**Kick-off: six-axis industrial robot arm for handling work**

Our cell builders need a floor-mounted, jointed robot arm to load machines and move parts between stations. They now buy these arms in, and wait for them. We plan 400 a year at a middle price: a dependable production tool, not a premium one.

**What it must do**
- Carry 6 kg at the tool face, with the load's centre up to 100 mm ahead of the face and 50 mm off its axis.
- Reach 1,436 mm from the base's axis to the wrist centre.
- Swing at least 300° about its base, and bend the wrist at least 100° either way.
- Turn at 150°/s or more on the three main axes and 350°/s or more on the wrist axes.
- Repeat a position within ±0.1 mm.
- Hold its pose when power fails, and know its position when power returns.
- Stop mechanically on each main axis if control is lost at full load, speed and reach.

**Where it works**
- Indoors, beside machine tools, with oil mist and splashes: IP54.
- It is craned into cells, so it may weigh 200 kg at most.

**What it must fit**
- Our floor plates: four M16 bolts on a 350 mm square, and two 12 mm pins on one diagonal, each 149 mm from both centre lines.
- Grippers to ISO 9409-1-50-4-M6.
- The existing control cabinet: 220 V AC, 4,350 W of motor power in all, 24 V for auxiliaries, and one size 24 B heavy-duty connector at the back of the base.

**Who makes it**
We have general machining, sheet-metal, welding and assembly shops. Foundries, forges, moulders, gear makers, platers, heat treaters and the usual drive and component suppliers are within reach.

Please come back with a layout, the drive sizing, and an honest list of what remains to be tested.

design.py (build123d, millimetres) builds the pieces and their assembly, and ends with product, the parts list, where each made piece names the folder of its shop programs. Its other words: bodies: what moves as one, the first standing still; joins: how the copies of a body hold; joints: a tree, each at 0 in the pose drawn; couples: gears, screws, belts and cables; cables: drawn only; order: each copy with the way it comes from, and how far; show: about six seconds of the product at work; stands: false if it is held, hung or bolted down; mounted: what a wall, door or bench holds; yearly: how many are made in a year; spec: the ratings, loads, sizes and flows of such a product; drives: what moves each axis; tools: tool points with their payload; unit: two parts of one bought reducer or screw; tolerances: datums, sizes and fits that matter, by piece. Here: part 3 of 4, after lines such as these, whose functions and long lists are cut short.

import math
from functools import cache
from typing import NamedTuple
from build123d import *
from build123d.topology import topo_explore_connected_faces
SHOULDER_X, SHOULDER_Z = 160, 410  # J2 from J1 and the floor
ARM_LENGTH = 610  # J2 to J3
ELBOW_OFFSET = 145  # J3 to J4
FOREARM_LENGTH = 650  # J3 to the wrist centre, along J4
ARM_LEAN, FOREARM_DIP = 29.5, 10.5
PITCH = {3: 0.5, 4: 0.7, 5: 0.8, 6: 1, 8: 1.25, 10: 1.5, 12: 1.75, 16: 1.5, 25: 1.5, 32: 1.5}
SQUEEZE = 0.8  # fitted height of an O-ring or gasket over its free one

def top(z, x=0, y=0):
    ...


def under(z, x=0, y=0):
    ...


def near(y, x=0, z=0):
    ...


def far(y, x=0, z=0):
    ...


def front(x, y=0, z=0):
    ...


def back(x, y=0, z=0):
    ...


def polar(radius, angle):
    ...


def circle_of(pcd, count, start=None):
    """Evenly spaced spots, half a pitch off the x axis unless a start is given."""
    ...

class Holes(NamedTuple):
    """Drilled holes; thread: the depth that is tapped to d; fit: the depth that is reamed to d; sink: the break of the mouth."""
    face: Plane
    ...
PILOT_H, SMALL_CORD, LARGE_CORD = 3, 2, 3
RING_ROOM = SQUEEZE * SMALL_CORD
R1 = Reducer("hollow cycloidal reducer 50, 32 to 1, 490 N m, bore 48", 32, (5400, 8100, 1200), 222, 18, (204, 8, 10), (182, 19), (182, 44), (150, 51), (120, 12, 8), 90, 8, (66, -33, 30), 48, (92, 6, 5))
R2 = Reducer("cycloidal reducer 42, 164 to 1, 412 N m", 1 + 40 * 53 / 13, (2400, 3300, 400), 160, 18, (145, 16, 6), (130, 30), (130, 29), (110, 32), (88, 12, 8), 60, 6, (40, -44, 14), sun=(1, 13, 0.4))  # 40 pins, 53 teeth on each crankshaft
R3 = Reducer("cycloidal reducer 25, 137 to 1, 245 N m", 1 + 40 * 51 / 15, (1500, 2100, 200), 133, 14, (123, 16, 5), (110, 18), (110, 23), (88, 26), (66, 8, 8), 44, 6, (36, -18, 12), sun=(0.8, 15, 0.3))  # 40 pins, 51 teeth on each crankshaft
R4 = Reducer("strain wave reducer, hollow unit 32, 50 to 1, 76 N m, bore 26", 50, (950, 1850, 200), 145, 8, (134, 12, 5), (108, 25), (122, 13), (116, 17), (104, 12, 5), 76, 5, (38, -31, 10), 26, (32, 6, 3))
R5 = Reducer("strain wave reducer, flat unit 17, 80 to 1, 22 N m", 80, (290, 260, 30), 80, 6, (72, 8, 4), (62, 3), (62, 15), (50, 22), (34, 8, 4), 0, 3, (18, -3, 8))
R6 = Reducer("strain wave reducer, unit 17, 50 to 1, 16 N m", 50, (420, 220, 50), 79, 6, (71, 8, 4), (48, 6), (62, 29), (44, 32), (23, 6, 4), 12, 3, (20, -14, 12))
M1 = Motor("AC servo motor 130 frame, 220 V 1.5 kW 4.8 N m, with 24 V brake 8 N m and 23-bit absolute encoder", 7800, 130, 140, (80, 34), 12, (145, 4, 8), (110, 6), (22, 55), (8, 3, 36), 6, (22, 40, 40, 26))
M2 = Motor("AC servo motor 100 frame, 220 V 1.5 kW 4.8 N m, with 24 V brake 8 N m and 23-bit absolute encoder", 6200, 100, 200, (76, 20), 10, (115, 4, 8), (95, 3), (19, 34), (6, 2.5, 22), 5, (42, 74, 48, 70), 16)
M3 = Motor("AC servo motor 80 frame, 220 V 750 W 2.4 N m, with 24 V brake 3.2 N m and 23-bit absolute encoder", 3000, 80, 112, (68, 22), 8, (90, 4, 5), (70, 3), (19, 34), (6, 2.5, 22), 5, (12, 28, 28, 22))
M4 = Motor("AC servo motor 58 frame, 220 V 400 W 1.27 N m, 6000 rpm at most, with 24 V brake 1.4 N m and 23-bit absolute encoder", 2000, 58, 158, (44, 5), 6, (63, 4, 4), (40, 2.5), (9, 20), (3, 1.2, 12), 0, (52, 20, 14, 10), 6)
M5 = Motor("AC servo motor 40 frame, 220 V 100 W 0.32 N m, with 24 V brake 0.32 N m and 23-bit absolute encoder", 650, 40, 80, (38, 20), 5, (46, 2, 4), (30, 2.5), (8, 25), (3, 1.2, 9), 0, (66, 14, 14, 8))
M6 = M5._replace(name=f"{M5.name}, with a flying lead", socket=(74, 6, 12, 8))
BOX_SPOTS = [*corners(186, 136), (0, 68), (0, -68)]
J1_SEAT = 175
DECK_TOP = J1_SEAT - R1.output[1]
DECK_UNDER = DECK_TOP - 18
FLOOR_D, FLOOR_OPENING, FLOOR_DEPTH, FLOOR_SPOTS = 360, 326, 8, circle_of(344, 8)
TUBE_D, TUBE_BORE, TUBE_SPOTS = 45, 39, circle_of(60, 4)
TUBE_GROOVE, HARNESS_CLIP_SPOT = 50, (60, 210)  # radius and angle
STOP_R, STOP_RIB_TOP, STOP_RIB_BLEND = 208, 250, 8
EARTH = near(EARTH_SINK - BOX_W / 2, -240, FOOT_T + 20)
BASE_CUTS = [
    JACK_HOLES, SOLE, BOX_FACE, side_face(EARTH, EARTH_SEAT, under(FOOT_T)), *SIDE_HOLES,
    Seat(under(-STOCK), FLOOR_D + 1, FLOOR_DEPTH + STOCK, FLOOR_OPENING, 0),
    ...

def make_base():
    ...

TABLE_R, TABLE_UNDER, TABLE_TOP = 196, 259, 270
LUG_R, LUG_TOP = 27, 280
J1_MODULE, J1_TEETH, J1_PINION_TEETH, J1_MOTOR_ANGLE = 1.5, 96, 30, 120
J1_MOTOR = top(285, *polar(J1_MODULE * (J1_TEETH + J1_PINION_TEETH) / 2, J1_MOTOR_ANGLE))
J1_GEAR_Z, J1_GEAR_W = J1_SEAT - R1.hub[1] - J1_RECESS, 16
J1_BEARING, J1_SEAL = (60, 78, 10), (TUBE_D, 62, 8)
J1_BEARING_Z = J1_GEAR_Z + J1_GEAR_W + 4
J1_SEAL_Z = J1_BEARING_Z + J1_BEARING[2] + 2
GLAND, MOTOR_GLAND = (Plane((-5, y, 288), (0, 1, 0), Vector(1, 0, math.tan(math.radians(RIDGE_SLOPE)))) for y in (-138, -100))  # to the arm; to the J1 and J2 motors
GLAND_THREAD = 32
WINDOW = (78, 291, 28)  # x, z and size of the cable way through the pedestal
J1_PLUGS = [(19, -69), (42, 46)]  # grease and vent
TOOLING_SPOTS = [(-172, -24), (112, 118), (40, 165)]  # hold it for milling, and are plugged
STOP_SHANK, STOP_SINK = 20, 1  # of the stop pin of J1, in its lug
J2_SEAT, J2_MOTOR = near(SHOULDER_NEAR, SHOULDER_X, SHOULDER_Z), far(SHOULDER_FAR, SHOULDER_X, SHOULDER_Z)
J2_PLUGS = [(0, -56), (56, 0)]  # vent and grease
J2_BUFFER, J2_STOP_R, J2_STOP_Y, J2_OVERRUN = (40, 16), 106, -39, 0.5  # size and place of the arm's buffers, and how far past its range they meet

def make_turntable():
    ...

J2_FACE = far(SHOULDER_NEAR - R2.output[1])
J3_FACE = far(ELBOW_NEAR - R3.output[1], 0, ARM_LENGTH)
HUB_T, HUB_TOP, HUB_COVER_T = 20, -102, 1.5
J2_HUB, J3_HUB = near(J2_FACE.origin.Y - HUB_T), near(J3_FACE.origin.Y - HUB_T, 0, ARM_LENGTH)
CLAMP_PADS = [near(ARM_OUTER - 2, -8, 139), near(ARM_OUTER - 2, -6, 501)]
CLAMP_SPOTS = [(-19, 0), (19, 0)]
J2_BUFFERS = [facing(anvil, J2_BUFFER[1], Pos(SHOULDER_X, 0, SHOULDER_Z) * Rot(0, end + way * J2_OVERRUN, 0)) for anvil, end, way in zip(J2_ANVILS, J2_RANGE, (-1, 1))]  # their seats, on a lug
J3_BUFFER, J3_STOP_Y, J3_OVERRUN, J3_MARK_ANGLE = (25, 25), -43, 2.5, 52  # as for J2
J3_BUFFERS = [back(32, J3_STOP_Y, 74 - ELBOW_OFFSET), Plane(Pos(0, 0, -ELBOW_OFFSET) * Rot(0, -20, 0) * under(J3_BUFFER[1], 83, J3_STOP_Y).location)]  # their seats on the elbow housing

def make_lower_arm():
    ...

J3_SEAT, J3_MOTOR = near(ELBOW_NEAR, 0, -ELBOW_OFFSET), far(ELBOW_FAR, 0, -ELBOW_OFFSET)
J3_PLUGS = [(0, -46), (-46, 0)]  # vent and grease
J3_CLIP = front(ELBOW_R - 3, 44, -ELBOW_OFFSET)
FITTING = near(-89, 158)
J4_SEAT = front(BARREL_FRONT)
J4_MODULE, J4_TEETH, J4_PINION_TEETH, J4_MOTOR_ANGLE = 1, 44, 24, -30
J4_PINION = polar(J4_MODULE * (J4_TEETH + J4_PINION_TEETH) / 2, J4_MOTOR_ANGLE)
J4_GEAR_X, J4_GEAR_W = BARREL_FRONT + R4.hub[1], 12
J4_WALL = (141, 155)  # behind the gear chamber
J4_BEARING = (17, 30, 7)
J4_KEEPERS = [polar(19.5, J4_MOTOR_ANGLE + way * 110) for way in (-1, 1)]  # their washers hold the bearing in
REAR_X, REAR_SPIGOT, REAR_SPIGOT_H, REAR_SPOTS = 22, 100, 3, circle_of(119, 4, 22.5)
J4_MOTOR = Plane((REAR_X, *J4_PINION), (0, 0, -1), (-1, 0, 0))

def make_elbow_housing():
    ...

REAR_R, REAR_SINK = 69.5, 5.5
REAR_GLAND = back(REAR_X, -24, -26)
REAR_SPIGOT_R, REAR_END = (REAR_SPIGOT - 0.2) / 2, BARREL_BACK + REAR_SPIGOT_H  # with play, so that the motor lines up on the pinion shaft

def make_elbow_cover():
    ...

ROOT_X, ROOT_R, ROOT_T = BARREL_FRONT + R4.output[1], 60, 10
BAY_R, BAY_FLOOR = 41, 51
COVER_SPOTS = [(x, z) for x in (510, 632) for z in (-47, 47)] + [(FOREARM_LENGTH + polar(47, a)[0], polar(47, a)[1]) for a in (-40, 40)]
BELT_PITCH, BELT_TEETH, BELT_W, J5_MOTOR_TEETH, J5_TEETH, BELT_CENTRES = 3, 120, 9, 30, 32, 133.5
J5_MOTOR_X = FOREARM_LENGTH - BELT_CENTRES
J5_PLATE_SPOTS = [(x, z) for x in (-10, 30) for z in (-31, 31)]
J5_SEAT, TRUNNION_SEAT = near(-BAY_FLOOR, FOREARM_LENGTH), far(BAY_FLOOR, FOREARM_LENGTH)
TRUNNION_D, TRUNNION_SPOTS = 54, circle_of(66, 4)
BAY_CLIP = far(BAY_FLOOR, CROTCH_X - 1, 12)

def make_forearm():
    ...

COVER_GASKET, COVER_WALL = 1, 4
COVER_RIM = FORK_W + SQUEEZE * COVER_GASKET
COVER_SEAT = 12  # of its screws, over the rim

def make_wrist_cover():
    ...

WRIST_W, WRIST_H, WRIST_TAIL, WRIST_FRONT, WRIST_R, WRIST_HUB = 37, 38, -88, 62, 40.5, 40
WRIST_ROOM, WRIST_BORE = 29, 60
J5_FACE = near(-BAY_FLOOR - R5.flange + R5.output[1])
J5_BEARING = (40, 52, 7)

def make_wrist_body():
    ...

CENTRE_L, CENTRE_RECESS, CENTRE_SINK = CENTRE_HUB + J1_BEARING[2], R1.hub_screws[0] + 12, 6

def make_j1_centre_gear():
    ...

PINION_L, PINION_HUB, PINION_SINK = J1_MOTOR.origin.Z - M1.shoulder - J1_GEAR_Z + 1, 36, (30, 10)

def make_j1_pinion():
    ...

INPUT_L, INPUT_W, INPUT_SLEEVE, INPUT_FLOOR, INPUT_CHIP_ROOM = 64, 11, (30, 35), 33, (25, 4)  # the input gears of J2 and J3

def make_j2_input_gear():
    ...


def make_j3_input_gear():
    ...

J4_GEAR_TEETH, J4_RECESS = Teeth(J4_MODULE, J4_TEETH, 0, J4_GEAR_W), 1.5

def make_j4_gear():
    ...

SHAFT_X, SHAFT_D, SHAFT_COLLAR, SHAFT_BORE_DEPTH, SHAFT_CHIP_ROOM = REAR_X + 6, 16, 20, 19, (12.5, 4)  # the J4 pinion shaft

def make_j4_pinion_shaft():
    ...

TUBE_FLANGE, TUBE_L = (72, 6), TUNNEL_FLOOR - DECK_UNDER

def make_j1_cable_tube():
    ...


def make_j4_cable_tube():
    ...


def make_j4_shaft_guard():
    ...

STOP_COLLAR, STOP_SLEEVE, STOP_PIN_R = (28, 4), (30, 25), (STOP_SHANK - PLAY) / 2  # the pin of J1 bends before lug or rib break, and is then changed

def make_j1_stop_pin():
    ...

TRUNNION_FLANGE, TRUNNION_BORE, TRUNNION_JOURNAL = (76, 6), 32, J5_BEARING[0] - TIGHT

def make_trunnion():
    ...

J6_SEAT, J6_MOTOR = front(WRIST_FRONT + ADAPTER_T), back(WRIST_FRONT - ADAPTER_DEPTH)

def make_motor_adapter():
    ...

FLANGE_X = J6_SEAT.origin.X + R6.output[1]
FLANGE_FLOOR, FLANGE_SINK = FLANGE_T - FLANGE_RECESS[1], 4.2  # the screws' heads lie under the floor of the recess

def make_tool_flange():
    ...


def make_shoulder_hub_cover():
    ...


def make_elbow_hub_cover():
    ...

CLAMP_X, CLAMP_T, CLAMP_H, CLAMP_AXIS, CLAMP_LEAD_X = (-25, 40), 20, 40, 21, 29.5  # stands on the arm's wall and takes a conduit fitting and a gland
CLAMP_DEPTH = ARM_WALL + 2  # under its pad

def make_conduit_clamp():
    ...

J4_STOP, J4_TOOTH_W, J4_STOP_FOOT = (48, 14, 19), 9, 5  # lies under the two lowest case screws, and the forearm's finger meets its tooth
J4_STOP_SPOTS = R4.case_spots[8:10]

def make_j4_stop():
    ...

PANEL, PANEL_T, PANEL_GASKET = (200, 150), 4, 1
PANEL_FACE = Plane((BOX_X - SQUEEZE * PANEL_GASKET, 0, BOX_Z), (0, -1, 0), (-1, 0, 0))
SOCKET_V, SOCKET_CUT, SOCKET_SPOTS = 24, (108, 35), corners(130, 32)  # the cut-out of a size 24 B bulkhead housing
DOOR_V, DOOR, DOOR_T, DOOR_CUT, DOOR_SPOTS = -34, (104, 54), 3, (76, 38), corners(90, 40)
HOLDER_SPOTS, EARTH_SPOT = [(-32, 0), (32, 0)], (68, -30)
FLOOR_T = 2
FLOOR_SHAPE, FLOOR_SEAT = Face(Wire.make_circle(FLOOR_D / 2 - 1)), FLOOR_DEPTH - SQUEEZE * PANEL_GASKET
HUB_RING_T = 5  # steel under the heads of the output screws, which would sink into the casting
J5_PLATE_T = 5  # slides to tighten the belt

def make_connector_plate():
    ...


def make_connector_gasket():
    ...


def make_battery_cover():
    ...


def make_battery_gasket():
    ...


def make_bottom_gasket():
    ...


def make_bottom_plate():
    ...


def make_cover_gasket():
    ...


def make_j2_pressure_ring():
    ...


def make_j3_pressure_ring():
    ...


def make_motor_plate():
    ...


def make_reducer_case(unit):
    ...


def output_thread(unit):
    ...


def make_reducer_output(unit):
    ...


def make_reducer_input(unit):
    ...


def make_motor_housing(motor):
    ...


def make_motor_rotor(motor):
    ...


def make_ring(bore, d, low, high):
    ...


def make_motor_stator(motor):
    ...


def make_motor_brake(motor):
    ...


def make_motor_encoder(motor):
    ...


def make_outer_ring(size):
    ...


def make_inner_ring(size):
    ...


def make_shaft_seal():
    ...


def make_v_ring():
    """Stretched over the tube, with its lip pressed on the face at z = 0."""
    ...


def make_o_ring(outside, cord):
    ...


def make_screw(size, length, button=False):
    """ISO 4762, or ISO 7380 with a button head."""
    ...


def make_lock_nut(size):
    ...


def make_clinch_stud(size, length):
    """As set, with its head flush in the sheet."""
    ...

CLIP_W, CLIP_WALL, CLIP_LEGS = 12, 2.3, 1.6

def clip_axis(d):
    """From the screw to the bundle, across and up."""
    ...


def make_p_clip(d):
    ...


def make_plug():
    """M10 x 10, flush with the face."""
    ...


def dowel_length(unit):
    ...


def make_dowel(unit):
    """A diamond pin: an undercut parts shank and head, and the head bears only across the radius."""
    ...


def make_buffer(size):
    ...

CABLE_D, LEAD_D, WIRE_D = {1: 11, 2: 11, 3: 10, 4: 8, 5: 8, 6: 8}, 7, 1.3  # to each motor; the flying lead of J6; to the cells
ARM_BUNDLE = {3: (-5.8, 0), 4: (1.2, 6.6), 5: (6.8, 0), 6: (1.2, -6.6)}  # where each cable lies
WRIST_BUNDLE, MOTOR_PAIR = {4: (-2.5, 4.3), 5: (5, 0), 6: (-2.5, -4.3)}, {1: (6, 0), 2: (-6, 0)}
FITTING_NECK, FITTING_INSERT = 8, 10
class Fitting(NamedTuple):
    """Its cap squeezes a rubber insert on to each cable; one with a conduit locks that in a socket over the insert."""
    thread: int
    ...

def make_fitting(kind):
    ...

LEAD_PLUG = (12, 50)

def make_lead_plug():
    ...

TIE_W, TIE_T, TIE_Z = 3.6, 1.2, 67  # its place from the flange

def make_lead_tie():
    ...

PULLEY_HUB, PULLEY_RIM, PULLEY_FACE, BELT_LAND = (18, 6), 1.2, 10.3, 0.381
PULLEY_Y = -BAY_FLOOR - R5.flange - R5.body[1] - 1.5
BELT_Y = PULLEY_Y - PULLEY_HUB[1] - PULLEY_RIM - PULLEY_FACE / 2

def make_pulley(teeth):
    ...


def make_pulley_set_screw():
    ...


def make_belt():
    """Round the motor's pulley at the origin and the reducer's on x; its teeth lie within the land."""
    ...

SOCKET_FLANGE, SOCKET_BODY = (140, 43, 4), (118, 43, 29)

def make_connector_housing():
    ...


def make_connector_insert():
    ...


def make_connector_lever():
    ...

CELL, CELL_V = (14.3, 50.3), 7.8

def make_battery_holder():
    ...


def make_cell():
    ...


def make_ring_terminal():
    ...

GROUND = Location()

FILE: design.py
SHOULDER = Pos(SHOULDER_X, 0, SHOULDER_Z) * Rot(0, -ARM_LEAN, 0)
ELBOW = Pos((SHOULDER * Pos(0, 0, ARM_LENGTH)).position) * Rot(0, FOREARM_DIP, 0) * Pos(0, 0, ELBOW_OFFSET)
WRIST = ELBOW * Pos(FOREARM_LENGTH, 0, 0)
FLIP = Rot(180, 0, 0)


def at(frame, face, height=0, turn=0):
    return frame * face.location * Pos(0, 0, height) * Rot(0, 0, turn)


def spread(place, spots):
    return [place * Pos(*spot) for spot in spots]


def axis_of(place):
    return [round(v, 6) for v in Plane(place).z_dir]


def point_of(place):
    return [round(v, 3) for v in place.position]


def way_of(frame, x, y, z):
    return [round(v, 3) for v in (frame * Pos(x, y, z)).position - frame.position]


J1_PINION_TURN, J4_PINION_TURN = J1_MOTOR_ANGLE + 180 / J1_PINION_TEETH, J4_MOTOR_ANGLE + 180 / J4_PINION_TEETH
CASE = {1: at(GROUND, under(J1_SEAT)), 2: at(GROUND, J2_SEAT), 3: at(ELBOW, J3_SEAT), 4: at(ELBOW, J4_SEAT), 5: at(ELBOW, J5_SEAT, R5.flange) * FLIP, 6: at(WRIST, J6_SEAT)}
OUTPUT = {**CASE, 2: at(SHOULDER, J2_FACE, R2.output[1]) * FLIP, 3: at(SHOULDER, J3_FACE, R3.output[1]) * FLIP}
MOTOR = {1: at(GROUND, J1_MOTOR), 2: at(GROUND, J2_MOTOR, 0, 90), 3: at(ELBOW, J3_MOTOR, 0, 90), 4: at(ELBOW, J4_MOTOR), 5: at(ELBOW, far(-BAY_FLOOR, J5_MOTOR_X), 0, 180), 6: at(WRIST, J6_MOTOR)}
CENTRE_GEAR, J1_PINION = at(GROUND, top(J1_GEAR_Z), 0, J1_MOTOR_ANGLE), at(GROUND, J1_MOTOR, -M1.shoulder - PINION_L, J1_PINION_TURN)
J4_GEAR, J4_SHAFT = at(ELBOW, front(J4_GEAR_X + J4_RECESS - J4_GEAR_W), 0, J4_MOTOR_ANGLE), at(ELBOW, front(SHAFT_X, *J4_PINION), 0, J4_PINION_TURN)
ROTOR = {**MOTOR, 1: MOTOR[1] * Rot(0, 0, J1_PINION_TURN), 4: J4_SHAFT * Pos(0, 0, REAR_X - SHAFT_X) * FLIP}
INPUT_GEAR = {2: MOTOR[2] * Pos(0, 0, -M2.shoulder - INPUT_L), 3: MOTOR[3] * Pos(0, 0, -M3.shoulder - INPUT_L)}
INPUT = {**CASE, 1: CASE[1] * Rot(0, 0, -J1_MOTOR_ANGLE), 2: CASE[2] * Rot(0, 0, -90), 3: CASE[3] * Rot(0, 0, -90), 4: CASE[4] * Rot(0, 0, J4_MOTOR_ANGLE)}
REDUCERS, MOTORS = dict(enumerate((R1, R2, R3, R4, R5, R6), 1)), dict(enumerate((M1, M2, M3, M4, M5, M6), 1))
DOWEL = {k: OUTPUT[k] * Pos(*u.dowel_spot[0], u.output[1] - u.dowel - 2) for k, u in REDUCERS.items()}
REDUCER_RING = {k: CASE[k] * Pos(0, 0, -REDUCERS[k].body[1] - SQUEEZE * (SMALL_CORD if k == 6 else LARGE_CORD) / 2) for k in (1, 2, 3, 4, 6)}
MOTOR_RING = {k: MOTOR[k] * Pos(0, 0, -MOTORS[k].spigot[1] - SQUEEZE * SMALL_CORD / 2) for k in (1, 2, 3, 4)}
J1_BEARING_AT, J4_BEARING_AT, J5_BEARING_AT = Pos(0, 0, J1_BEARING_Z), at(ELBOW, front(J4_WALL[1] - J4_BEARING[2], *J4_PINION)), at(WRIST, far(WRIST_HUB - J5_BEARING[2]))
PANEL_AT = at(GROUND, PANEL_FACE)
GASKET_DROP = Pos(0, 0, -(1 + SQUEEZE) * PANEL_GASKET / 2)  # from a plate to its squeezed gasket
SOCKET_AT, DOOR_AT = PANEL_AT * Pos(0, SOCKET_V, PANEL_T), PANEL_AT * Pos(0, DOOR_V, PANEL_T + SQUEEZE * PANEL_GASKET)
HOLDER_AT, TERMINAL_AT = DOOR_AT * FLIP, PANEL_AT * Pos(*EARTH_SPOT) * Rot(0, 180, 0)
HUBS = {2: (at(SHOULDER, J2_HUB), J2_HUB.origin.Y - HUB_TOP - HUB_COVER_T), 3: (at(SHOULDER, J3_HUB), J3_HUB.origin.Y - HUB_TOP - HUB_COVER_T)}  # place, length of the spacer
STOP_WASHER, PINION_WASHER, COVER_WASHER, KEEPER_WASHER, CLIP_SPACER = (10.5, 28, 4), (6.6, 28, 4), (8.4, 24, 2), (4.3, 12, 1), (5.3, 10, 45)  # bore, size, height
KEEPERS = spread(at(ELBOW, front(J4_WALL[1], *J4_PINION)), J4_KEEPERS)
HARNESS_D = 29
HARNESS_ANGLE = HARNESS_CLIP_SPOT[1] - 180 - math.degrees(math.asin(clip_axis(HARNESS_D)[0] / HARNESS_CLIP_SPOT[0]))  # aims the bundle at J1
HARNESS_CLIP = at(GROUND, under(DECK_UNDER, *polar(*HARNESS_CLIP_SPOT)), CLIP_SPACER[2], 180 - HARNESS_ANGLE)
WRIST_CLIP, LEAD_CLIP = at(ELBOW, BAY_CLIP, 0, 180), at(ELBOW, J3_CLIP, 0, 180)
LEAD_PLUG_AT = WRIST_CLIP * back(CLIP_W / 2 + 1, *clip_axis(LEAD_PLUG[0])).location
STOP_PIN = Pos(STOP_R, 0, TABLE_UNDER + STOP_SINK)
CLAMPS = [at(SHOULDER, face, -CLAMP_DEPTH) for face in CLAMP_PADS]
SMALL_RINGS = {  # place, outside diameter
    "J1 output O-ring": (Pos(0, 0, DECK_TOP - PILOT_H - RING_ROOM / 2), R1.pilot),
    "J1 tube O-ring": (Pos(0, 0, DECK_UNDER + RING_ROOM / 2), TUBE_D + 2 * SMALL_CORD),
    "Elbow cover O-ring": (at(ELBOW, front(REAR_END + RING_ROOM / 2)), REAR_SPIGOT),
}
COVERS = [at(ELBOW, near(-COVER_RIM)), at(ELBOW, far(COVER_RIM))]
J5_PLATE = at(ELBOW, near(-BAY_FLOOR, J5_MOTOR_X))
PULLEYS = [at(ELBOW, near(PULLEY_Y, J5_MOTOR_X), 0, 180), at(ELBOW, near(PULLEY_Y, FOREARM_LENGTH))]
FLANGE_AT = at(WRIST, front(FLANGE_X))
SHOULDER_CONDUIT, ELBOW_CONDUIT = 25, 22  # with a wall of 1.5
FITTINGS = {
    "Turntable fitting": ("turntable", at(GROUND, GLAND, 0, -90), Fitting(GLAND_THREAD, 38, 20, SHOULDER_CONDUIT, ARM_BUNDLE)),
    "Turntable gland": ("turntable", at(GROUND, MOTOR_GLAND, 0, -60), Fitting(GLAND_THREAD, 36, 14, 0, MOTOR_PAIR)),
    "Lower arm fitting": ("lower arm", at(CLAMPS[0], near(-CLAMP_T / 2, 0, -CLAMP_AXIS), 0, -40), Fitting(GLAND_THREAD, 38, 25, SHOULDER_CONDUIT, ARM_BUNDLE, "light grey plastic")),
    "Upper arm fitting": ("lower arm", at(CLAMPS[1], far(CLAMP_T / 2, 0, -CLAMP_AXIS), 0, -100), Fitting(GLAND_THREAD, 38, 25, ELBOW_CONDUIT, WRIST_BUNDLE, "light grey plastic")),
    "J3 lead gland": ("lower arm", at(CLAMPS[1], far(CLAMP_T / 2, CLAMP_LEAD_X, -CLAMP_AXIS)), Fitting(16, 20, 16, 0, {3: (0, 0)})),
    "Elbow fitting": ("elbow", at(ELBOW, FITTING), Fitting(GLAND_THREAD, 38, 27, ELBOW_CONDUIT, WRIST_BUNDLE)),
    "J4 motor gland": ("elbow", at(ELBOW, REAR_GLAND), Fitting(16, 20, 16, 0, {4: (0, 0)})),
}


def case_screws(k):
    return spread(CASE[k] * Pos(0, 0, REDUCERS[k].flange), [p for p in REDUCERS[k].case_spots if p not in J4_STOP_SPOTS])


def output_screws(k, grip):
    return spread(OUTPUT[k] * Pos(0, 0, REDUCERS[k].output[1] + grip), REDUCERS[k].output_spots)


def motor_screws(k):
    return spread(MOTOR[k] * Pos(0, 0, MOTORS[k].flange), MOTORS[k].spots)


class Screws(NamedTuple):
    body: str
    size: int
    length: int
    places: list
    button: bool = False
    finish: str = "zinc steel"


# Cap screws are class 12.9, button heads 10.9; all screws and plugs go in with medium thread lock, which also seals the through holes.
# The M8 of the outputs are tightened to 37 N m; heads that bear on aluminium, M5 to 6 N m and M4 to 3 N m.
SCREWS = {
    "J1 case screw": Screws("turntable", 10, 35, case_screws(1)),
    "J1 output screw": Screws("base", 8, 30, output_screws(1, DECK_TOP - DECK_UNDER)),
    "J1 gear screw": Screws("J1 centre gear", 5, 16, spread(CENTRE_GEAR * Pos(0, 0, J1_GEAR_W - CENTRE_SINK), circle_of(*R1.hub_screws[:2]))),

    "J1 pinion screw": Screws("J1 rotor", 6, 30, [J1_PINION * Pos(0, 0, PINION_SINK[1] - PINION_WASHER[2]) * FLIP]),
    "J1 motor screw": Screws("turntable", 8, 25, motor_screws(1)),
    "J1 stop screw": Screws("turntable", 10, 16, [Pos(STOP_R, 0, LUG_TOP + STOP_WASHER[2])], True, "white paint"),
    "Cable tube screw": Screws("base", 4, 12, spread(at(GROUND, under(DECK_UNDER - TUBE_FLANGE[1])), TUBE_SPOTS)),
    "Bottom plate screw": Screws("base", 4, 8, spread(at(GROUND, under(FLOOR_SEAT - FLOOR_T)), FLOOR_SPOTS)),
    "Connector plate screw": Screws("base", 5, 12, spread(PANEL_AT * Pos(0, 0, PANEL_T), BOX_SPOTS)),
    "Connector screw": Screws("base", 4, 8, spread(SOCKET_AT * Pos(0, 0, SOCKET_FLANGE[2]), SOCKET_SPOTS)),
    "Battery cover screw": Screws("base", 4, 8, spread(DOOR_AT * Pos(0, 0, DOOR_T), DOOR_SPOTS)),
    "Harness clip screw": Screws("base", 5, 55, [HARNESS_CLIP * Pos(0, 0, CLIP_LEGS)]),
    "Earth screw": Screws("base", 8, 10, [at(GROUND, EARTH)], True),
    "J2 case screw": Screws("turntable", 6, 30, case_screws(2), finish="white paint"),
    "J2 output screw": Screws("lower arm", 8, 40, output_screws(2, HUB_T + HUB_RING_T)),
    "J2 gear screw": Screws("J2 rotor", 5, 45, [INPUT_GEAR[2] * FLIP]),
    "J2 motor screw": Screws("turntable", 8, 20, motor_screws(2)),
    "Shoulder cover screw": Screws("lower arm", 8, 50, [HUBS[2][0] * Pos(0, 0, HUBS[2][1] + HUB_COVER_T + COVER_WASHER[2])], True, "white paint"),
    "Elbow hub screw": Screws("lower arm", 8, 60, [HUBS[3][0] * Pos(0, 0, HUBS[3][1] + HUB_COVER_T)], True, "white paint"),
    "Clamp screw": Screws("lower arm", 5, 20, [p for face in CLAMP_PADS for p in spread(at(SHOULDER, face), CLAMP_SPOTS)], True, "white paint"),
    "J3 case screw": Screws("elbow", 5, 25, case_screws(3)),
    "J3 output screw": Screws("lower arm", 8, 40, output_screws(3, HUB_T + HUB_RING_T)),
    "J3 gear screw": Screws("J3 rotor", 5, 45, [INPUT_GEAR[3] * FLIP]),
    "J3 motor screw": Screws("elbow", 5, 16, motor_screws(3)),
    "J4 case screw": Screws("elbow", 5, 20, case_screws(4)),
    "J4 stop screw": Screws("elbow", 5, 25, spread(CASE[4] * Pos(0, 0, R4.flange + J4_STOP_FOOT), J4_STOP_SPOTS), True),
    "J3 lead clip screw": Screws("elbow", 5, 10, [LEAD_CLIP * Pos(0, 0, CLIP_LEGS)]),
    "J4 output screw": Screws("forearm", 5, 18, output_screws(4, ROOT_T)),
    "J4 gear screw": Screws("J4 input", 3, 16, spread(J4_GEAR * FLIP, circle_of(*R4.hub_screws[:2]))),
    "J4 keeper screw": Screws("elbow", 4, 8, [place * Pos(0, 0, KEEPER_WASHER[2]) for place in KEEPERS], True),
    "J4 motor screw": Screws("elbow", 4, 12, motor_screws(4)),
    "Elbow cover screw": Screws("elbow", 5, 14, spread(at(ELBOW, back(REAR_X + REAR_SINK)), REAR_SPOTS)),
    "J5 case screw": Screws("forearm", 4, 14, spread(CASE[5] * FLIP, R5.case_spots)),
    "J5 output screw": Screws("wrist", 4, 12, output_screws(5, -J5_FACE.origin.Y - WRIST_ROOM)),
    "J5 motor screw": Screws("forearm", 4, 10, motor_screws(5)),
    "Motor plate screw": Screws("forearm", 4, 12, spread(J5_PLATE * Pos(0, 0, J5_PLATE_T), J5_PLATE_SPOTS)),
    "Trunnion screw": Screws("forearm", 4, 14, spread(at(ELBOW, TRUNNION_SEAT, TRUNNION_FLANGE[1]), TRUNNION_SPOTS)),
    "Wrist clip screw": Screws("forearm", 5, 10, [WRIST_CLIP * Pos(0, 0, CLIP_LEGS)]),
    "Wrist cover screw": Screws("forearm", 4, 20, [p for cover in COVERS for p in spread(cover * Pos(0, 0, COVER_SEAT), COVER_SPOTS)]),
    "J6 case screw": Screws("wrist", 4, 18, case_screws(6)),
    "J6 motor screw": Screws("wrist", 4, 12, motor_screws(6)),
    "Tool flange screw": Screws("flange", 4, 12, output_screws(6, FLANGE_FLOOR - FLANGE_SINK), finish="blackened steel"),
}
PLUGS = {"J1 grease plug": spread(at(GROUND, top(TABLE_TOP)), J1_PLUGS), "J2 grease plug": spread(at(GROUND, J2_MOTOR), J2_PLUGS), "J3 grease plug": spread(at(ELBOW, J3_MOTOR), J3_PLUGS),
         "Table plug": spread(at(GROUND, top(TABLE_TOP)), TOOLING_SPOTS)}


def small_ring(name):
    place, outside = SMALL_RINGS[name]
    return place * make_o_ring(outside, SMALL_CORD)


def fitting(name):
    _, place, kind = FITTINGS[name]
    return place * make_fitting(kind)


def screws(name):
    group = SCREWS[name]
    return [place * make_screw(group.size, group.length, group.button) for place in group.places]


if __name__ == "__main__":
    wrist_cover, gasket, clamp, plug, cell, lever = make_wrist_cover(), make_cover_gasket(), make_conduit_clamp(), make_plug(), make_cell(), make_connector_lever()
    assembly = Compound(children=[
        GROUND * make_base(),  # Base-1
        at(GROUND, top(FLOOR_DEPTH)) * GASKET_DROP * make_bottom_gasket(),  # Bottom gasket-1
        at(GROUND, top(FLOOR_SEAT - FLOOR_T)) * make_bottom_plate(),  # Bottom plate-1
        Pos(0, 0, DECK_UNDER) * make_j1_cable_tube(),  # J1 cable tube-1
        small_ring("J1 output O-ring"),  # J1 output O-ring-1
        small_ring("J1 tube O-ring"),  # J1 tube O-ring-1
        HARNESS_CLIP * make_ring(*CLIP_SPACER[:2], -CLIP_SPACER[2], 0),  # Harness clip spacer-1
        HARNESS_CLIP * make_p_clip(HARNESS_D),  # Harness clip-1
        PANEL_AT * GASKET_DROP * make_connector_gasket(),  # Connector gasket-1
        PANEL_AT * make_connector_plate(),  # Connector plate-1
        SOCKET_AT * make_connector_housing(),  # Connector housing-1
        SOCKET_AT * make_connector_insert(),  # Connector insert-1
        *[SOCKET_AT * Rot(0, 0, turn) * lever for turn in (0, 180)],  # Connector lever
        TERMINAL_AT * Pos(0, 0, -PANEL_T) * make_clinch_stud(4, 12),  # Earth stud-1
        TERMINAL_AT * make_ring_terminal(),  # Earth terminal-1
        TERMINAL_AT * Pos(0, 0, 1) * make_lock_nut(4),  # Earth nut-1
        DOOR_AT * GASKET_DROP * make_battery_gasket(),  # Battery gasket-1
        DOOR_AT * make_battery_cover(),  # Battery cover-1
        *[place * make_clinch_stud(3, 10) for place in spread(HOLDER_AT * Pos(0, 0, -DOOR_T), HOLDER_SPOTS)],  # Battery holder stud
        HOLDER_AT * make_battery_holder(),  # Battery holder-1
        *[place * make_lock_nut(3) for place in spread(HOLDER_AT * Pos(0, 0, 2), HOLDER_SPOTS)],  # Battery holder nut
        *[at(HOLDER_AT, front(-CELL[1] / 2, v, 2 + CELL[0] / 2)) * cell for v in (-CELL_V, CELL_V)],  # Encoder backup cell
        GROUND * make_turntable(),  # Turntable-1
        CENTRE_GEAR * make_j1_centre_gear(),  # J1 centre gear-1
        J1_PINION * make_j1_pinion(),  # J1 pinion-1
        J1_PINION * Pos(0, 0, PINION_SINK[1]) * make_ring(*PINION_WASHER[:2], -PINION_WASHER[2], 0),  # J1 pinion washer-1
        J1_BEARING_AT * make_outer_ring(J1_BEARING),  # J1 bearing outer ring-1
        J1_BEARING_AT * make_inner_ring(J1_BEARING),  # J1 bearing inner ring-1
        Pos(0, 0, J1_SEAL_Z) * make_shaft_seal(),  # J1 oil seal-1
        STOP_PIN * make_j1_stop_pin(),  # J1 stop pin-1
        STOP_PIN * make_ring(0.98 * STOP_SHANK, STOP_SLEEVE[0], -STOP_COLLAR[1] - STOP_SLEEVE[1], -STOP_COLLAR[1]),  # J1 stop buffer-1
        Pos(STOP_R, 0, LUG_TOP) * make_ring(*STOP_WASHER[:2], 0, STOP_WASHER[2]),  # J1 stop washer-1
        *[place * plug for place in PLUGS["Table plug"]],  # Table plug
        fitting("Turntable fitting"),  # Turntable fitting-1
        fitting("Turntable gland"),  # Turntable gland-1
        SHOULDER * make_lower_arm(),  # Lower arm-1
        INPUT_GEAR[2] * make_j2_input_gear(),  # J2 input gear-1
        INPUT_GEAR[3] * make_j3_input_gear(),  # J3 input gear-1
        OUTPUT[2] * Pos(0, 0, R2.output[1] + HUB_T) * make_j2_pressure_ring(),  # J2 pressure ring-1
        OUTPUT[3] * Pos(0, 0, R3.output[1] + HUB_T) * make_j3_pressure_ring(),  # J3 pressure ring-1
        HUBS[2][0] * make_ring(8.4, 16, 0, HUBS[2][1]),  # Shoulder cover spacer-1
        HUBS[3][0] * make_ring(8.4, 16, 0, HUBS[3][1]),  # Elbow hub spacer-1
        HUBS[2][0] * Pos(0, 0, HUBS[2][1]) * FLIP * make_shoulder_hub_cover(),  # Shoulder hub cover-1
        HUBS[3][0] * Pos(0, 0, HUBS[3][1]) * FLIP * make_elbow_hub_cover(),  # Elbow hub cover-1
        HUBS[2][0] * Pos(0, 0, HUBS[2][1] + HUB_COVER_T) * make_ring(*COVER_WASHER[:2], 0, COVER_WASHER[2]),  # Shoulder cover washer-1
        *[place * clamp for place in CLAMPS],  # Conduit clamp
        fitting("Lower arm fitting"),  # Lower arm fitting-1
        fitting("Upper arm fitting"),  # Upper arm fitting-1
        fitting("J3 lead gland"),  # J3 lead gland-1
        *[at(SHOULDER, seat) * make_buffer(J2_BUFFER) for seat in J2_BUFFERS],  # J2 stop buffer
        ELBOW * make_elbow_housing(),  # Elbow housing-1
        ELBOW * make_elbow_cover(),  # Elbow cover-1
        small_ring("Elbow cover O-ring"),  # Elbow cover O-ring-1
        at(ELBOW, front(REAR_END, *J4_PINION)) * make_j4_shaft_guard(),  # J4 shaft guard-1
        *[at(ELBOW, seat) * make_buffer(J3_BUFFER) for seat in J3_BUFFERS],  # J3 stop buffer
        LEAD_CLIP * make_p_clip(CABLE_D[3]),  # J3 lead clip-1
        fitting("Elbow fitting"),  # Elbow fitting-1
        fitting("J4 motor gland"),  # J4 motor gland-1
        at(ELBOW, front(J4_WALL[1])) * make_j4_cable_tube(),  # J4 cable tube-1
        at(ELBOW, front(ROOT_X + PILOT_H)) * make_v_ring(),  # J4 V-ring-1
        *[place * make_ring(*KEEPER_WASHER[:2], 0, KEEPER_WASHER[2]) for place in KEEPERS],  # J4 keeper washer
        J4_SHAFT * make_j4_pinion_shaft(),  # J4 pinion shaft-1
        J4_GEAR * make_j4_gear(),  # J4 gear-1
        J4_BEARING_AT * make_outer_ring(J4_BEARING),  # J4 bearing outer ring-1
        J4_BEARING_AT * make_inner_ring(J4_BEARING),  # J4 bearing inner ring-1
        CASE[4] * Pos(0, 0, R4.flange) * make_j4_stop(),  # J4 stop-1
        ELBOW * make_forearm(),  # Forearm-1
        *[place * Pos(0, 0, -(1 + SQUEEZE) * COVER_GASKET / 2) * gasket for place in COVERS],  # Cover gasket
        *[place * wrist_cover for place in COVERS],  # Wrist cover
        WRIST_CLIP * make_p_clip(LEAD_PLUG[0]),  # Wrist clip-1
        LEAD_PLUG_AT * make_lead_plug(),  # J6 lead plug-1
        MOTOR[6] * Pos(0, 0, TIE_Z - TIE_W / 2) * make_lead_tie(),  # J6 lead tie-1
        J5_PLATE * make_motor_plate(),  # Motor plate-1
        PULLEYS[0] * make_pulley(J5_MOTOR_TEETH),  # J5 motor pulley-1
        PULLEYS[0] * make_pulley_set_screw(),  # J5 motor pulley set screw-1
        PULLEYS[1] * make_pulley(J5_TEETH),  # J5 reducer pulley-1
        PULLEYS[1] * make_pulley_set_screw(),  # J5 reducer pulley set screw-1
        at(ELBOW, near(BELT_Y, J5_MOTOR_X)) * make_belt(),  # J5 timing belt-1
        at(ELBOW, TRUNNION_SEAT) * make_trunnion(),  # Trunnion-1
        J5_BEARING_AT * make_outer_ring(J5_BEARING),  # J5 bearing outer ring-1
        J5_BEARING_AT * make_inner_ring(J5_BEARING),  # J5 bearing inner ring-1
        WRIST * make_wrist_body(),  # Wrist body-1
        at(WRIST, front(WRIST_FRONT)) * make_motor_adapter(),  # Motor adapter-1
        FLANGE_AT * make_tool_flange(),  # Tool flange-1
        CASE[1] * make_reducer_case(R1),  # J1 reducer case-1
        OUTPUT[1] * make_reducer_output(R1),  # J1 reducer output-1
        INPUT[1] * make_reducer_input(R1),  # J1 reducer input-1
        DOWEL[1] * make_dowel(R1),  # J1 dowel-1
        REDUCER_RING[1] * make_o_ring(R1.body[0], LARGE_CORD),  # J1 reducer O-ring-1
        MOTOR[1] * make_motor_housing(M1),  # J1 motor housing-1
        MOTOR[1] * make_motor_stator(M1),  # J1 motor stator-1
        ROTOR[1] * make_motor_rotor(M1),  # J1 motor rotor-1
        MOTOR[1] * make_motor_brake(M1),  # J1 motor brake-1
        MOTOR[1] * make_motor_encoder(M1),  # J1 motor encoder-1
        MOTOR_RING[1] * make_o_ring(M1.spigot[0], SMALL_CORD),  # J1 motor O-ring-1
        *[place * plug for place in PLUGS["J1 grease plug"]],  # J1 grease plug
        CASE[2] * make_reducer_case(R2),  # J2 reducer case-1
        OUTPUT[2] * make_reducer_output(R2),  # J2 reducer output-1
        INPUT[2] * make_reducer_input(R2),  # J2 reducer input-1
        DOWEL[2] * make_dowel(R2),  # J2 dowel-1
        REDUCER_RING[2] * make_o_ring(R2.body[0], LARGE_CORD),  # J2 reducer O-ring-1
        MOTOR[2] * make_motor_housing(M2),  # J2 motor housing-1
        MOTOR[2] * make_motor_stator(M2),  # J2 motor stator-1
        ROTOR[2] * make_motor_rotor(M2),  # J2 motor rotor-1
        MOTOR[2] * make_motor_brake(M2),  # J2 motor brake-1
        MOTOR[2] * make_motor_encoder(M2),  # J2 motor encoder-1
        MOTOR_RING[2] * make_o_ring(M2.spigot[0], SMALL_CORD),  # J2 motor O-ring-1
        *[place * plug for place in PLUGS["J2 grease plug"]],  # J2 grease plug
        CASE[3] * make_reducer_case(R3),  # J3 reducer case-1
        OUTPUT[3] * make_reducer_output(R3),  # J3 reducer output-1
        INPUT[3] * make_reducer_input(R3),  # J3 reducer input-1
        DOWEL[3] * make_dowel(R3),  # J3 dowel-1
        REDUCER_RING[3] * make_o_ring(R3.body[0], LARGE_CORD),  # J3 reducer O-ring-1
        MOTOR[3] * make_motor_housing(M3),  # J3 motor housing-1
        MOTOR[3] * make_motor_stator(M3),  # J3 motor stator-1
        ROTOR[3] * make_motor_rotor(M3),  # J3 motor rotor-1
        MOTOR[3] * make_motor_brake(M3),  # J3 motor brake-1
        MOTOR[3] * make_motor_encoder(M3),  # J3 motor encoder-1
        MOTOR_RING[3] * make_o_ring(M3.spigot[0], SMALL_CORD),  # J3 motor O-ring-1
        *[place * plug for place in PLUGS["J3 grease plug"]],  # J3 grease plug
        CASE[4] * make_reducer_case(R4),  # J4 reducer case-1
        OUTPUT[4] * make_reducer_output(R4),  # J4 reducer output-1
        INPUT[4] * make_reducer_input(R4),  # J4 reducer input-1
        DOWEL[4] * make_dowel(R4),  # J4 dowel-1
        REDUCER_RING[4] * make_o_ring(R4.body[0], LARGE_CORD),  # J4 reducer O-ring-1
        MOTOR[4] * make_motor_housing(M4),  # J4 motor housing-1
        MOTOR[4] * make_motor_stator(M4),  # J4 motor stator-1
        ROTOR[4] * make_motor_rotor(M4),  # J4 motor rotor-1
        MOTOR[4] * make_motor_brake(M4),  # J4 motor brake-1
        MOTOR[4] * make_motor_encoder(M4),  # J4 motor encoder-1
        MOTOR_RING[4] * make_o_ring(M4.spigot[0], SMALL_CORD),  # J4 motor O-ring-1
        CASE[5] * make_reducer_case(R5),  # J5 reducer case-1
        OUTPUT[5] * make_reducer_output(R5),  # J5 reducer output-1
        INPUT[5] * make_reducer_input(R5),  # J5 reducer input-1
        DOWEL[5] * make_dowel(R5),  # J5 dowel-1
        MOTOR[5] * make_motor_housing(M5),  # J5 motor housing-1
        MOTOR[5] * make_motor_stator(M5),  # J5 motor stator-1
        ROTOR[5] * make_motor_rotor(M5),  # J5 motor rotor-1
        MOTOR[5] * make_motor_brake(M5),  # J5 motor brake-1
        MOTOR[5] * make_motor_encoder(M5),  # J5 motor encoder-1
        CASE[6] * make_reducer_case(R6),  # J6 reducer case-1
        OUTPUT[6] * make_reducer_output(R6),  # J6 reducer output-1
        INPUT[6] * make_reducer_input(R6),  # J6 reducer input-1
        DOWEL[6] * make_dowel(R6),  # J6 dowel-1
        REDUCER_RING[6] * make_o_ring(R6.body[0], SMALL_CORD),  # J6 reducer O-ring-1
        MOTOR[6] * make_motor_housing(M6),  # J6 motor housing-1
        MOTOR[6] * make_motor_stator(M6),  # J6 motor stator-1
        ROTOR[6] * make_motor_rotor(M6),  # J6 motor rotor-1
        MOTOR[6] * make_motor_brake(M6),  # J6 motor brake-1
        MOTOR[6] * make_motor_encoder(M6),  # J6 motor encoder-1
        *screws("J1 case screw"),  # J1 case screw
        *screws("J1 output screw"),  # J1 output screw
        *screws("J1 gear screw"),  # J1 gear screw
        *screws("J1 pinion screw"),  # J1 pinion screw
        *screws("J1 motor screw"),  # J1 motor screw
        *screws("J1 stop screw"),  # J1 stop screw
        *screws("Cable tube screw"),  # Cable tube screw
        *screws("Bottom plate screw"),  # Bottom plate screw
        *screws("Connector plate screw"),  # Connector plate screw
        *screws("Connector screw"),  # Connector screw
        *screws("Battery cover screw"),  # Battery cover screw
        *screws("Harness clip screw"),  # Harness clip screw
        *screws("Earth screw"),  # Earth screw
        *screws("J2 case screw"),  # J2 case screw
        *screws("J2 output screw"),  # J2 output screw
        *screws("J2 gear screw"),  # J2 gear screw
        *screws("J2 motor screw"),  # J2 motor screw
        *screws("Shoulder cover screw"),  # Shoulder cover screw
        *screws("Elbow hub screw"),  # Elbow hub screw
        *screws("Clamp screw"),  # Clamp screw
        *screws("J3 case screw"),  # J3 case screw
        *screws("J3 output screw"),  # J3 output screw
        *screws("J3 gear screw"),  # J3 gear screw
        *screws("J3 motor screw"),  # J3 motor screw
        *screws("J4 case screw"),  # J4 case screw
        *screws("J4 stop screw"),  # J4 stop screw
        *screws("J3 lead clip screw"),  # J3 lead clip screw
        *screws("J4 output screw"),  # J4 output screw
        *screws("J4 gear screw"),  # J4 gear screw
        *screws("J4 keeper screw"),  # J4 keeper screw
        *screws("J4 motor screw"),  # J4 motor screw
        *screws("Elbow cover screw"),  # Elbow cover screw
        *screws("J5 case screw"),  # J5 case screw
        *screws("J5 output screw"),  # J5 output screw
        *screws("J5 motor screw"),  # J5 motor screw
        *screws("Motor plate screw"),  # Motor plate screw
        *screws("Trunnion screw"),  # Trunnion screw
        *screws("Wrist clip screw"),  # Wrist clip screw
        *screws("Wrist cover screw"),  # Wrist cover screw
        *screws("J6 case screw"),  # J6 case screw
        *screws("J6 motor screw"),  # J6 motor screw
        *screws("Tool flange screw"),  # Tool flange screw
    ])


def station(body, frame, point, way, side=None):
    """side: where u points from here on; without it, u is carried along untwisted."""
    return body, (frame * Pos(*point)).position, Vector(way_of(frame, *way)).normalized(), side and Vector(way_of(frame, *side))


def loop(body, frame, *rows, side=None):
    """Stations of a free length: x, y, z and the direction."""
    return [station(body, frame, row[:3], row[3:], None if k else side) for k, row in enumerate(rows)]


def run(body, frame, radius, *points, side=None):
    """Stations along straight runs whose corners are bent to the radius."""
    points = [Vector(p) for p in points]
    ways = [(b - a).normalized() for a, b in zip(points, points[1:])]
    stations = [(points[0], ways[0])]
    for corner, a, b in zip(points[1:], ways, ways[1:]):
        half = math.radians(a.get_angle(b) / 2)
        crown = [(corner + (b - a).normalized() * radius * (1 / math.cos(half) - 1), a + b)] if half > math.pi / 8 else []
        stations += [(corner - a * radius * math.tan(half), a), *crown, (corner + b * radius * math.tan(half), b)]
    stations.append((points[-1], ways[-1]))
    kept = [s for s, after in zip(stations, stations[1:]) if (after[0] - s[0]).length > 6] + stations[-1:]
    return [station(body, frame, point, way, None if k else side) for k, (point, way) in enumerate(kept)]


def passage(name, way, low=0):
    """Stations through a fitting: way is 1 out of its mouth and -1 into it."""
    body, place, kind = FITTINGS[name]
    return [station(body, place, (0, 0, z), (0, 0, way), (1, 0, 0)) for z in (low, kind.high)[::way]]


def cable(d, *stretches, finish="black rubber"):
    """Each stretch is (stations, u, v): the cable lies so far off their centre line."""
    last, side, points = Vector(1, 0, 0), Vector(0, 1, 0), []
    for stations, u, v in stretches:
        for body, point, way, given in stations:
            last, side = way, given or side - (last + way) * (side.dot(way) / (1 + last.dot(way)))
            points.append([body, [round(c, 2) for c in point + side * u + way.cross(side) * v], [round(c, 3) for c in way]])
    return {"d": d, "finish": finish, "through": points}


def alone(*parts):
    return [s for part in parts for s in part], 0, 0


INSERT_X, INSERT_Z = SOCKET_AT.position.X + 10, SOCKET_AT.position.Z
INSERT_Y, CLIP_ANGLE = {1: -16, 2: 16, 3: 28, 4: -27, 5: -5, 6: 5}, {1: -132, 2: -56, 3: 14, 4: 166, 5: 118, 6: 70}  # where each cable leaves the insert, and lies in the clip
TUNNEL_ROWS, TUNNEL_Z, TUNNEL_ANGLE = {1: (11, 5), 2: (0, 5), 3: (-11, 5), 4: (9, -5), 5: (0, -5), 6: (-9, -5)}, 265, 222
HARNESS_Z = DECK_UNDER - CLIP_SPACER[2] - clip_axis(HARNESS_D)[1]
RISER = run("base", GROUND, 46, (*polar(-70, HARNESS_ANGLE), HARNESS_Z), (0, 0, HARNESS_Z), (0, 0, DECK_UNDER - 8))
TUNNEL = run("turntable", GROUND, 37, (*polar(-2, TUNNEL_ANGLE), 200), (*polar(-2, TUNNEL_ANGLE), TUNNEL_Z), (*polar(35, TUNNEL_ANGLE), TUNNEL_Z), side=(*polar(1, TUNNEL_ANGLE + 90), 0))
TO_ARM = loop("turntable", GROUND, (-55, -61, 262, -0.37, -0.93, 0.1), (-59, -98, 262, 0.2, -0.98, 0), (-36, -129, 269, 0.79, -0.51, 0.34), side=(0.1, -0.15, -1))
TO_MOTORS = loop("turntable", GROUND, (-37, -56, 268, -0.1, -0.98, -0.15), (-31, -84, 270, 0.49, -0.82, 0.28), side=(0.93, -0.04, -0.36))
UNDER_SHOULDER = loop("turntable", GROUND, (36, -97, 306, 0.97, 0.23, 0), (66, -76, 299, 0.6, 0.74, -0.3), (WINDOW[0], -30, WINDOW[1], 0, 1, 0), (WINDOW[0], -4, WINDOW[1], 0, 1, 0))
# Free lengths: 340 over the shoulder, whose ends come 291 apart at most; 350 over the elbow (289); 430 for the J3 lead. No bend is under R 44 in the whole range.
SHOULDER_LOOP = [*loop("turntable", GROUND, (69, -164, 329, 0.7, -0.68, 0.21), (113, -197, 354, 0.72, -0.23, 0.65)),
                 *loop("lower arm", SHOULDER, (-9, -181, 5, 0.54, 0.63, 0.55), (1, -133, 41, -0.16, 0.73, 0.66))]
ELBOW_LOOP = [*loop("lower arm", SHOULDER, (1, -117, 581, 0.37, -0.36, 0.86), (27, -137, 615, 0.67, -0.47, 0.57)),
              *loop("elbow", ELBOW, (36, -166, -80, 0.48, -0.52, 0.71), (78, -191, -37, 0.81, -0.12, 0.58), (133, -174, -8, 0.73, 0.63, 0.28))]
J3_LOOP = [*loop("lower arm", SHOULDER, (27, -115, 565, 0.28, -0.42, 0.86), (48, -137, 591, 0.74, -0.56, 0.37)),
           *loop("elbow", ELBOW, (75, -153, -105, 0.89, -0.3, 0.35), (123, -154, -105, 0.92, 0.26, -0.29), (158, -128, -127, 0.41, 0.75, -0.51), (162, -85, -151, -0.23, 0.89, -0.39),
                 (137, -45, -163, -0.74, 0.67, -0.08), (90, -8, -160, -0.63, 0.77, 0.1))]
IN_ARM = loop("lower arm", SHOULDER, (-7, -106, 320, 0, 0, 1), side=(0.87, -0.5, 0))
J3_HELD = (ELBOW.inverse() * LEAD_CLIP * Pos(0, *clip_axis(CABLE_D[3]))).position
PLUG_IN, PLUG_OUT = ((ELBOW.inverse() * LEAD_PLUG_AT * Pos(0, 0, z)).position for z in (0, LEAD_PLUG[1]))
LEAD_Y, LEAD_R, LEAD_BEND = 66, 33, 3 * LEAD_D  # the lead of J6 goes once round the far bay, so that 350 of it takes the turn of J5


def trunk(k):
    """From the connector's insert through the clip and up the J1 cable tube."""
    y, held = INSERT_Y[k], polar((HARNESS_D - CABLE_D[k]) / 2, CLIP_ANGLE[k])
    z = 51 + held[1] / 2
    return (alone(run("base", GROUND, 34, (INSERT_X, y, INSERT_Z), (INSERT_X + 34, y, INSERT_Z), (INSERT_X + 36, y, z), (INSERT_X + 80, y, z))),
            (RISER, *held), (TUNNEL, *TUNNEL_ROWS[k]))


def to_shoulder(k):
    return *trunk(k), (TO_MOTORS + passage("Turntable gland", 1) + UNDER_SHOULDER, *MOTOR_PAIR[k])


def up_the_arm(k):
    return *trunk(k), (TO_ARM + passage("Turntable fitting", 1) + SHOULDER_LOOP + passage("Lower arm fitting", -1, -CLAMP_T), *ARM_BUNDLE[k])


def into_barrel(k, z, *points):
    u, v = WRIST_BUNDLE[k]
    x, y = FITTING.origin.X + u, FITTING.origin.Y + 25
    return (*up_the_arm(k), (IN_ARM + passage("Upper arm fitting", 1, -CLAMP_T) + ELBOW_LOOP + passage("Elbow fitting", -1)[:1], u, v),
            alone(run("elbow", ELBOW, 3 * CABLE_D[k], (x, FITTING.origin.Y - 4, -v), (x, y, -v), (x - 32, y + 2, z), *points)))


def along_j4(z):
    return [station("elbow", ELBOW, (J4_WALL[0] + 20, 0, z), (1, 0, 0)), station("forearm", ELBOW, (380, 0, z), (1, 0, 0))]

def cell_lead(k, pole):
    """From a tag of the holder, with slack to take the cover off, to a crimp splice on the cable's battery pair at the back of the insert."""
    tag, y, rise = HOLDER_AT * Pos(pole * (CELL[1] / 2 + 1), CELL_V if k > 3 else -CELL_V, 12), INSERT_Y[k] - pole, 140 + 1.5 * k
    bight = -pole * (74 + 1.5 * k)
    return alone(run("base", GROUND, 10, tag.position, tag.position + Vector(16, -pole * k, 0), (-212, bight, 50), (-212, bight, rise), (-234, y, rise), (INSERT_X, y, INSERT_Z + CABLE_D[k] / 2 + 1)))


# Supply, from the controller's cabinet through the connector on the base:
#   six servo drives on 220 V AC, each behind its own breaker: J1 and J2 8 A rated, 24 A peak (1.5 mm2 cores, 40 A contacts); J3 4.5 A, 13 A peak (1 mm2, 16 A contacts);
#     J4 2.8 A, 8.4 A peak, J5 and J6 1.3 A, 4 A peak (0.5 mm2, 16 A contacts)
#   24 V DC 3 A: each drive's brake output releases its motor's spring brake
#   5 V DC 1 A: each drive's encoder input feeds and reads its motor's absolute encoder
#   3.6 V: while power is off, one fused cell keeps the count of J1 to J3 and the other of J4 to J6, over a pair of their own; the encoders' diodes stop them from being charged
#   the stop buttons on cabinet and pendant cut the drives and the 24 V over two channels, so that all brakes close
# One hybrid torsion cable with thin-walled ETFE cores goes to each motor: U, V, W, earth, the brake pair, and three pairs under a screen (5 V, data, battery). It ends in a keyed plug.
# The battery pairs stay inside the base, spliced to the cells' leads. The rest takes 18 power, 12 brake and 30 signal contacts with the screens; the earth cores and the plate's
# stud go to the connector's earth, and the base has a screw of its own for the site's earth.
# Each twist or loop is gripped at both ends: harness clip, the fittings' inserts, J3 lead clip, wrist clip and the tie on the J6 motor.
CABLES = [
    cable(CABLE_D[1], *to_shoulder(1), alone(loop("turntable", GROUND, (J1_MOTOR.origin.X + 83, J1_MOTOR.origin.Y - 12, J1_MOTOR.origin.Z + M1.socket[0], -0.45, 0.55, 0.7)))),  # J1
    cable(CABLE_D[2], *to_shoulder(2), alone(run("turntable", GROUND, 36, (WINDOW[0], 66, WINDOW[1]), (WINDOW[0], 155, WINDOW[1]), (SHOULDER_X - M2.socket[2] / 2, 155, 322)))),  # J2
    cable(CABLE_D[3], *up_the_arm(3), alone(loop("lower arm", SHOULDER, (-16, -88, 300, 0.1, 0.05, 1)), passage("J3 lead gland", 1, -CLAMP_T), J3_LOOP,
          loop("elbow", ELBOW, *[(*J3_HELD + Vector(0, way * CLIP_W / 2, 0), 0, 1, 0) for way in (-1, 1)], (62, 84, -174, -0.6, 0.55, -0.58), (M3.socket[2] / 2, 92, -198, -0.97, 0, -0.2)))),  # J3
    cable(CABLE_D[4], *into_barrel(4, -9, (80, -24, -26), (60, -24, -26)), alone(passage("J4 motor gland", 1, -16),
          loop("elbow", ELBOW, (-30, -13, -42, -0.6, 0.65, -0.45), (REAR_X - M4.socket[0] - M4.socket[1] / 2, J4_PINION[0] - M4.socket[2] / 2, J4_PINION[1] - 32, 0, 1, 0)))),  # J4
    cable(CABLE_D[5], *into_barrel(5, 0, (100, -62, 0), (100, 0, -4.2), (J4_WALL[0], 0, -4.2)),
          alone(along_j4(-4.2), loop("forearm", ELBOW, (J5_MOTOR_X - M5.frame / 2 - M5.socket[3], M5.socket[0] + M5.socket[1] / 2 - BAY_FLOOR, 0, 1, 0, 0)))),  # J5
    cable(CABLE_D[6], *into_barrel(6, 9, (92, -62, 9), (92, 0, 4.2), (J4_WALL[0], 0, 4.2)),
          alone(along_j4(4.2), run("forearm", ELBOW, 25, (470, 20, PLUG_IN.Z), (501, 20, PLUG_IN.Z), PLUG_IN - Vector(15, 0, 0), PLUG_IN))),  # J6, as far as the plug
    cable(LEAD_D, alone(loop("forearm", ELBOW, (*PLUG_OUT, 1, 0, 0),
                             *[(FOREARM_LENGTH + polar(LEAD_R, a)[0], LEAD_Y, polar(LEAD_R, a)[1], polar(1, a - 90)[0], 0, polar(1, a - 90)[1]) for a in range(90, -91, -45)]),
                        run("forearm", ELBOW, LEAD_BEND, (620, LEAD_Y, -LEAD_R), (585, LEAD_Y, -LEAD_R), (585, LEAD_Y, 11), (FOREARM_LENGTH, LEAD_Y, 5), (FOREARM_LENGTH, LEAD_Y - LEAD_BEND, 5))[:-1],
                        run("wrist", WRIST, LEAD_BEND, (0, LEAD_Y - LEAD_BEND - 0.5, 5), (0, (M6.frame + LEAD_D) / 2, 3), (J6_MOTOR.origin.X - M6.socket[0], (M6.frame + LEAD_D) / 2, 0)))),  # J6, the motor's own lead
    cable(SHOULDER_CONDUIT, alone(passage("Turntable fitting", 1, FITTING_INSERT), SHOULDER_LOOP, passage("Lower arm fitting", -1, FITTING_INSERT)), finish="black plastic"),  # round the J3 to J6 cables
    cable(ELBOW_CONDUIT, alone(passage("Upper arm fitting", 1, FITTING_INSERT), ELBOW_LOOP, passage("Elbow fitting", -1, FITTING_INSERT)), finish="black plastic"),  # round the J4 to J6 cables
    *[cable(WIRE_D, cell_lead(k, pole), finish=colour) for k in CABLE_D for pole, colour in ((1, "red rubber"), (-1, "black rubber"))],  # both poles of a cell to each encoder
    cable(3.5, alone(run("base", GROUND, 12, (TERMINAL_AT * Pos(0, 16, 2.5)).position, (TERMINAL_AT * Pos(0, 30, 4)).position, (-232, -56, 112), (-232, -46, INSERT_Z + 8), (INSERT_X, -46, INSERT_Z + 8))), finish="green rubber"),  # earth
]


# ================================================================ product
WHITE, BLACK = "#e9e9e7 paint", "#1b1b1b paint"


def made(name, material, finish, *cuts):
    threads = [{"male": False, "d": cut.d, "pitch": PITCH[cut.d], "from": list(cut.face.from_local_coords(spot)), "to": list(cut.face.from_local_coords((*spot, -cut.thread)))}
               for cut in cuts if isinstance(cut, Holes) and cut.thread for spot in cut.spots]
    return {name: {"folder": name.lower().replace(" ", "_"), "material": material, "finish": finish, **({"threads": threads} if threads else {})}}


def bought(what, material, finish, grams, *threads):
    return {"bought": what, "material": material, "finish": finish, "grams": round(grams, 1), **({"threads": list(threads)} if threads else {})}


def thread(d, start, end, male=False):
    return {"male": male, "d": d, "pitch": PITCH[d], "from": list(start), "to": list(end)}


def drive_pieces(k):
    unit, motor, high = REDUCERS[k], MOTORS[k], REDUCERS[k].output[1]
    hub_threads = [thread(unit.hub_screws[2], (*p, unit.hub[1]), (*p, unit.hub[1] + 2 * unit.hub_screws[2])) for p in circle_of(*unit.hub_screws[:2])] if unit.hub_screws else []
    end_thread = [thread(motor.end_thread, (0, 0, -motor.shaft[1]), (0, 0, 16 - motor.shaft[1]))] if motor.end_thread else []
    cord = SMALL_CORD if k == 6 else LARGE_CORD
    return {
        f"J{k} reducer case": bought(unit.name, "alloy steel", WHITE if k in (4, 6) else "blackened steel", unit.grams[0]),
        f"J{k} reducer output": bought(unit.name, "bearing steel", "bright steel", unit.grams[1], *[thread(unit.output_screws[2], (*p, high), (*p, high - output_thread(unit))) for p in unit.output_spots]),
        f"J{k} reducer input": bought(unit.name, "alloy steel", "bright steel", unit.grams[2], *hub_threads),
        f"J{k} motor housing": bought(motor.name, "aluminium", BLACK, 0.3 * motor.grams),
        f"J{k} motor stator": bought(motor.name, "electrical steel and copper", "copper", 0.28 * motor.grams),
        f"J{k} motor rotor": bought(motor.name, "steel", "bright steel", 0.24 * motor.grams, *end_thread),
        f"J{k} motor brake": bought(motor.name, "steel", "zinc steel", 0.14 * motor.grams),
        f"J{k} motor encoder": bought(motor.name, "aluminium", BLACK, 0.04 * motor.grams),
        f"J{k} dowel": bought(f"diamond locating pin {unit.dowel} x {dowel_length(unit)}, shank m6, head g6", "hardened steel", "ground steel", 0.0055 * unit.dowel ** 2 * dowel_length(unit)),
        **({f"J{k} reducer O-ring": {"bought": f"ORING {unit.body[0] - 2 * cord}x{cord}", "material": "rubber NBR"}} if k in REDUCER_RING else {}),
        **({f"J{k} motor O-ring": {"bought": f"ORING {motor.spigot[0] - 2 * SMALL_CORD}x{SMALL_CORD}", "material": "rubber NBR"}} if k in MOTOR_RING else {}),
    }


def bearing_pieces(k, what, grams):
    return {f"J{k} bearing {ring} ring": bought(what, "bearing steel", "ground steel", grams / 2) for ring in ("outer", "inner")}


def pulley_pieces(name, teeth):
    what, z = f"timing pulley HTD 3M, {teeth} teeth, 9 mm belt, bore 8, keyway", PULLEY_HUB[1] / 2
    return {name: bought(what, "aluminium 6061", "aluminium", 0.8 * teeth, thread(3, (0, 4, z), (0, 9, z))),
            f"{name} set screw": bought(what, "steel 45H", "black steel", 0.2, thread(3, (0, 4, z), (0, 8, z), True))}


# The insert's six modules: two of 3 x 40 A, two of 6 x 16 A, 12 x 10 A and 32 signal pins.
CONNECTOR = "heavy-duty connector, size 24 B bulkhead housing with two levers and a keyed modular insert, 500 V 40 A"
PIECES = {  # the A356 castings are solution-treated and aged to T6 before they are milled
    **made("Base", "cast iron", WHITE, *BASE_CUTS),
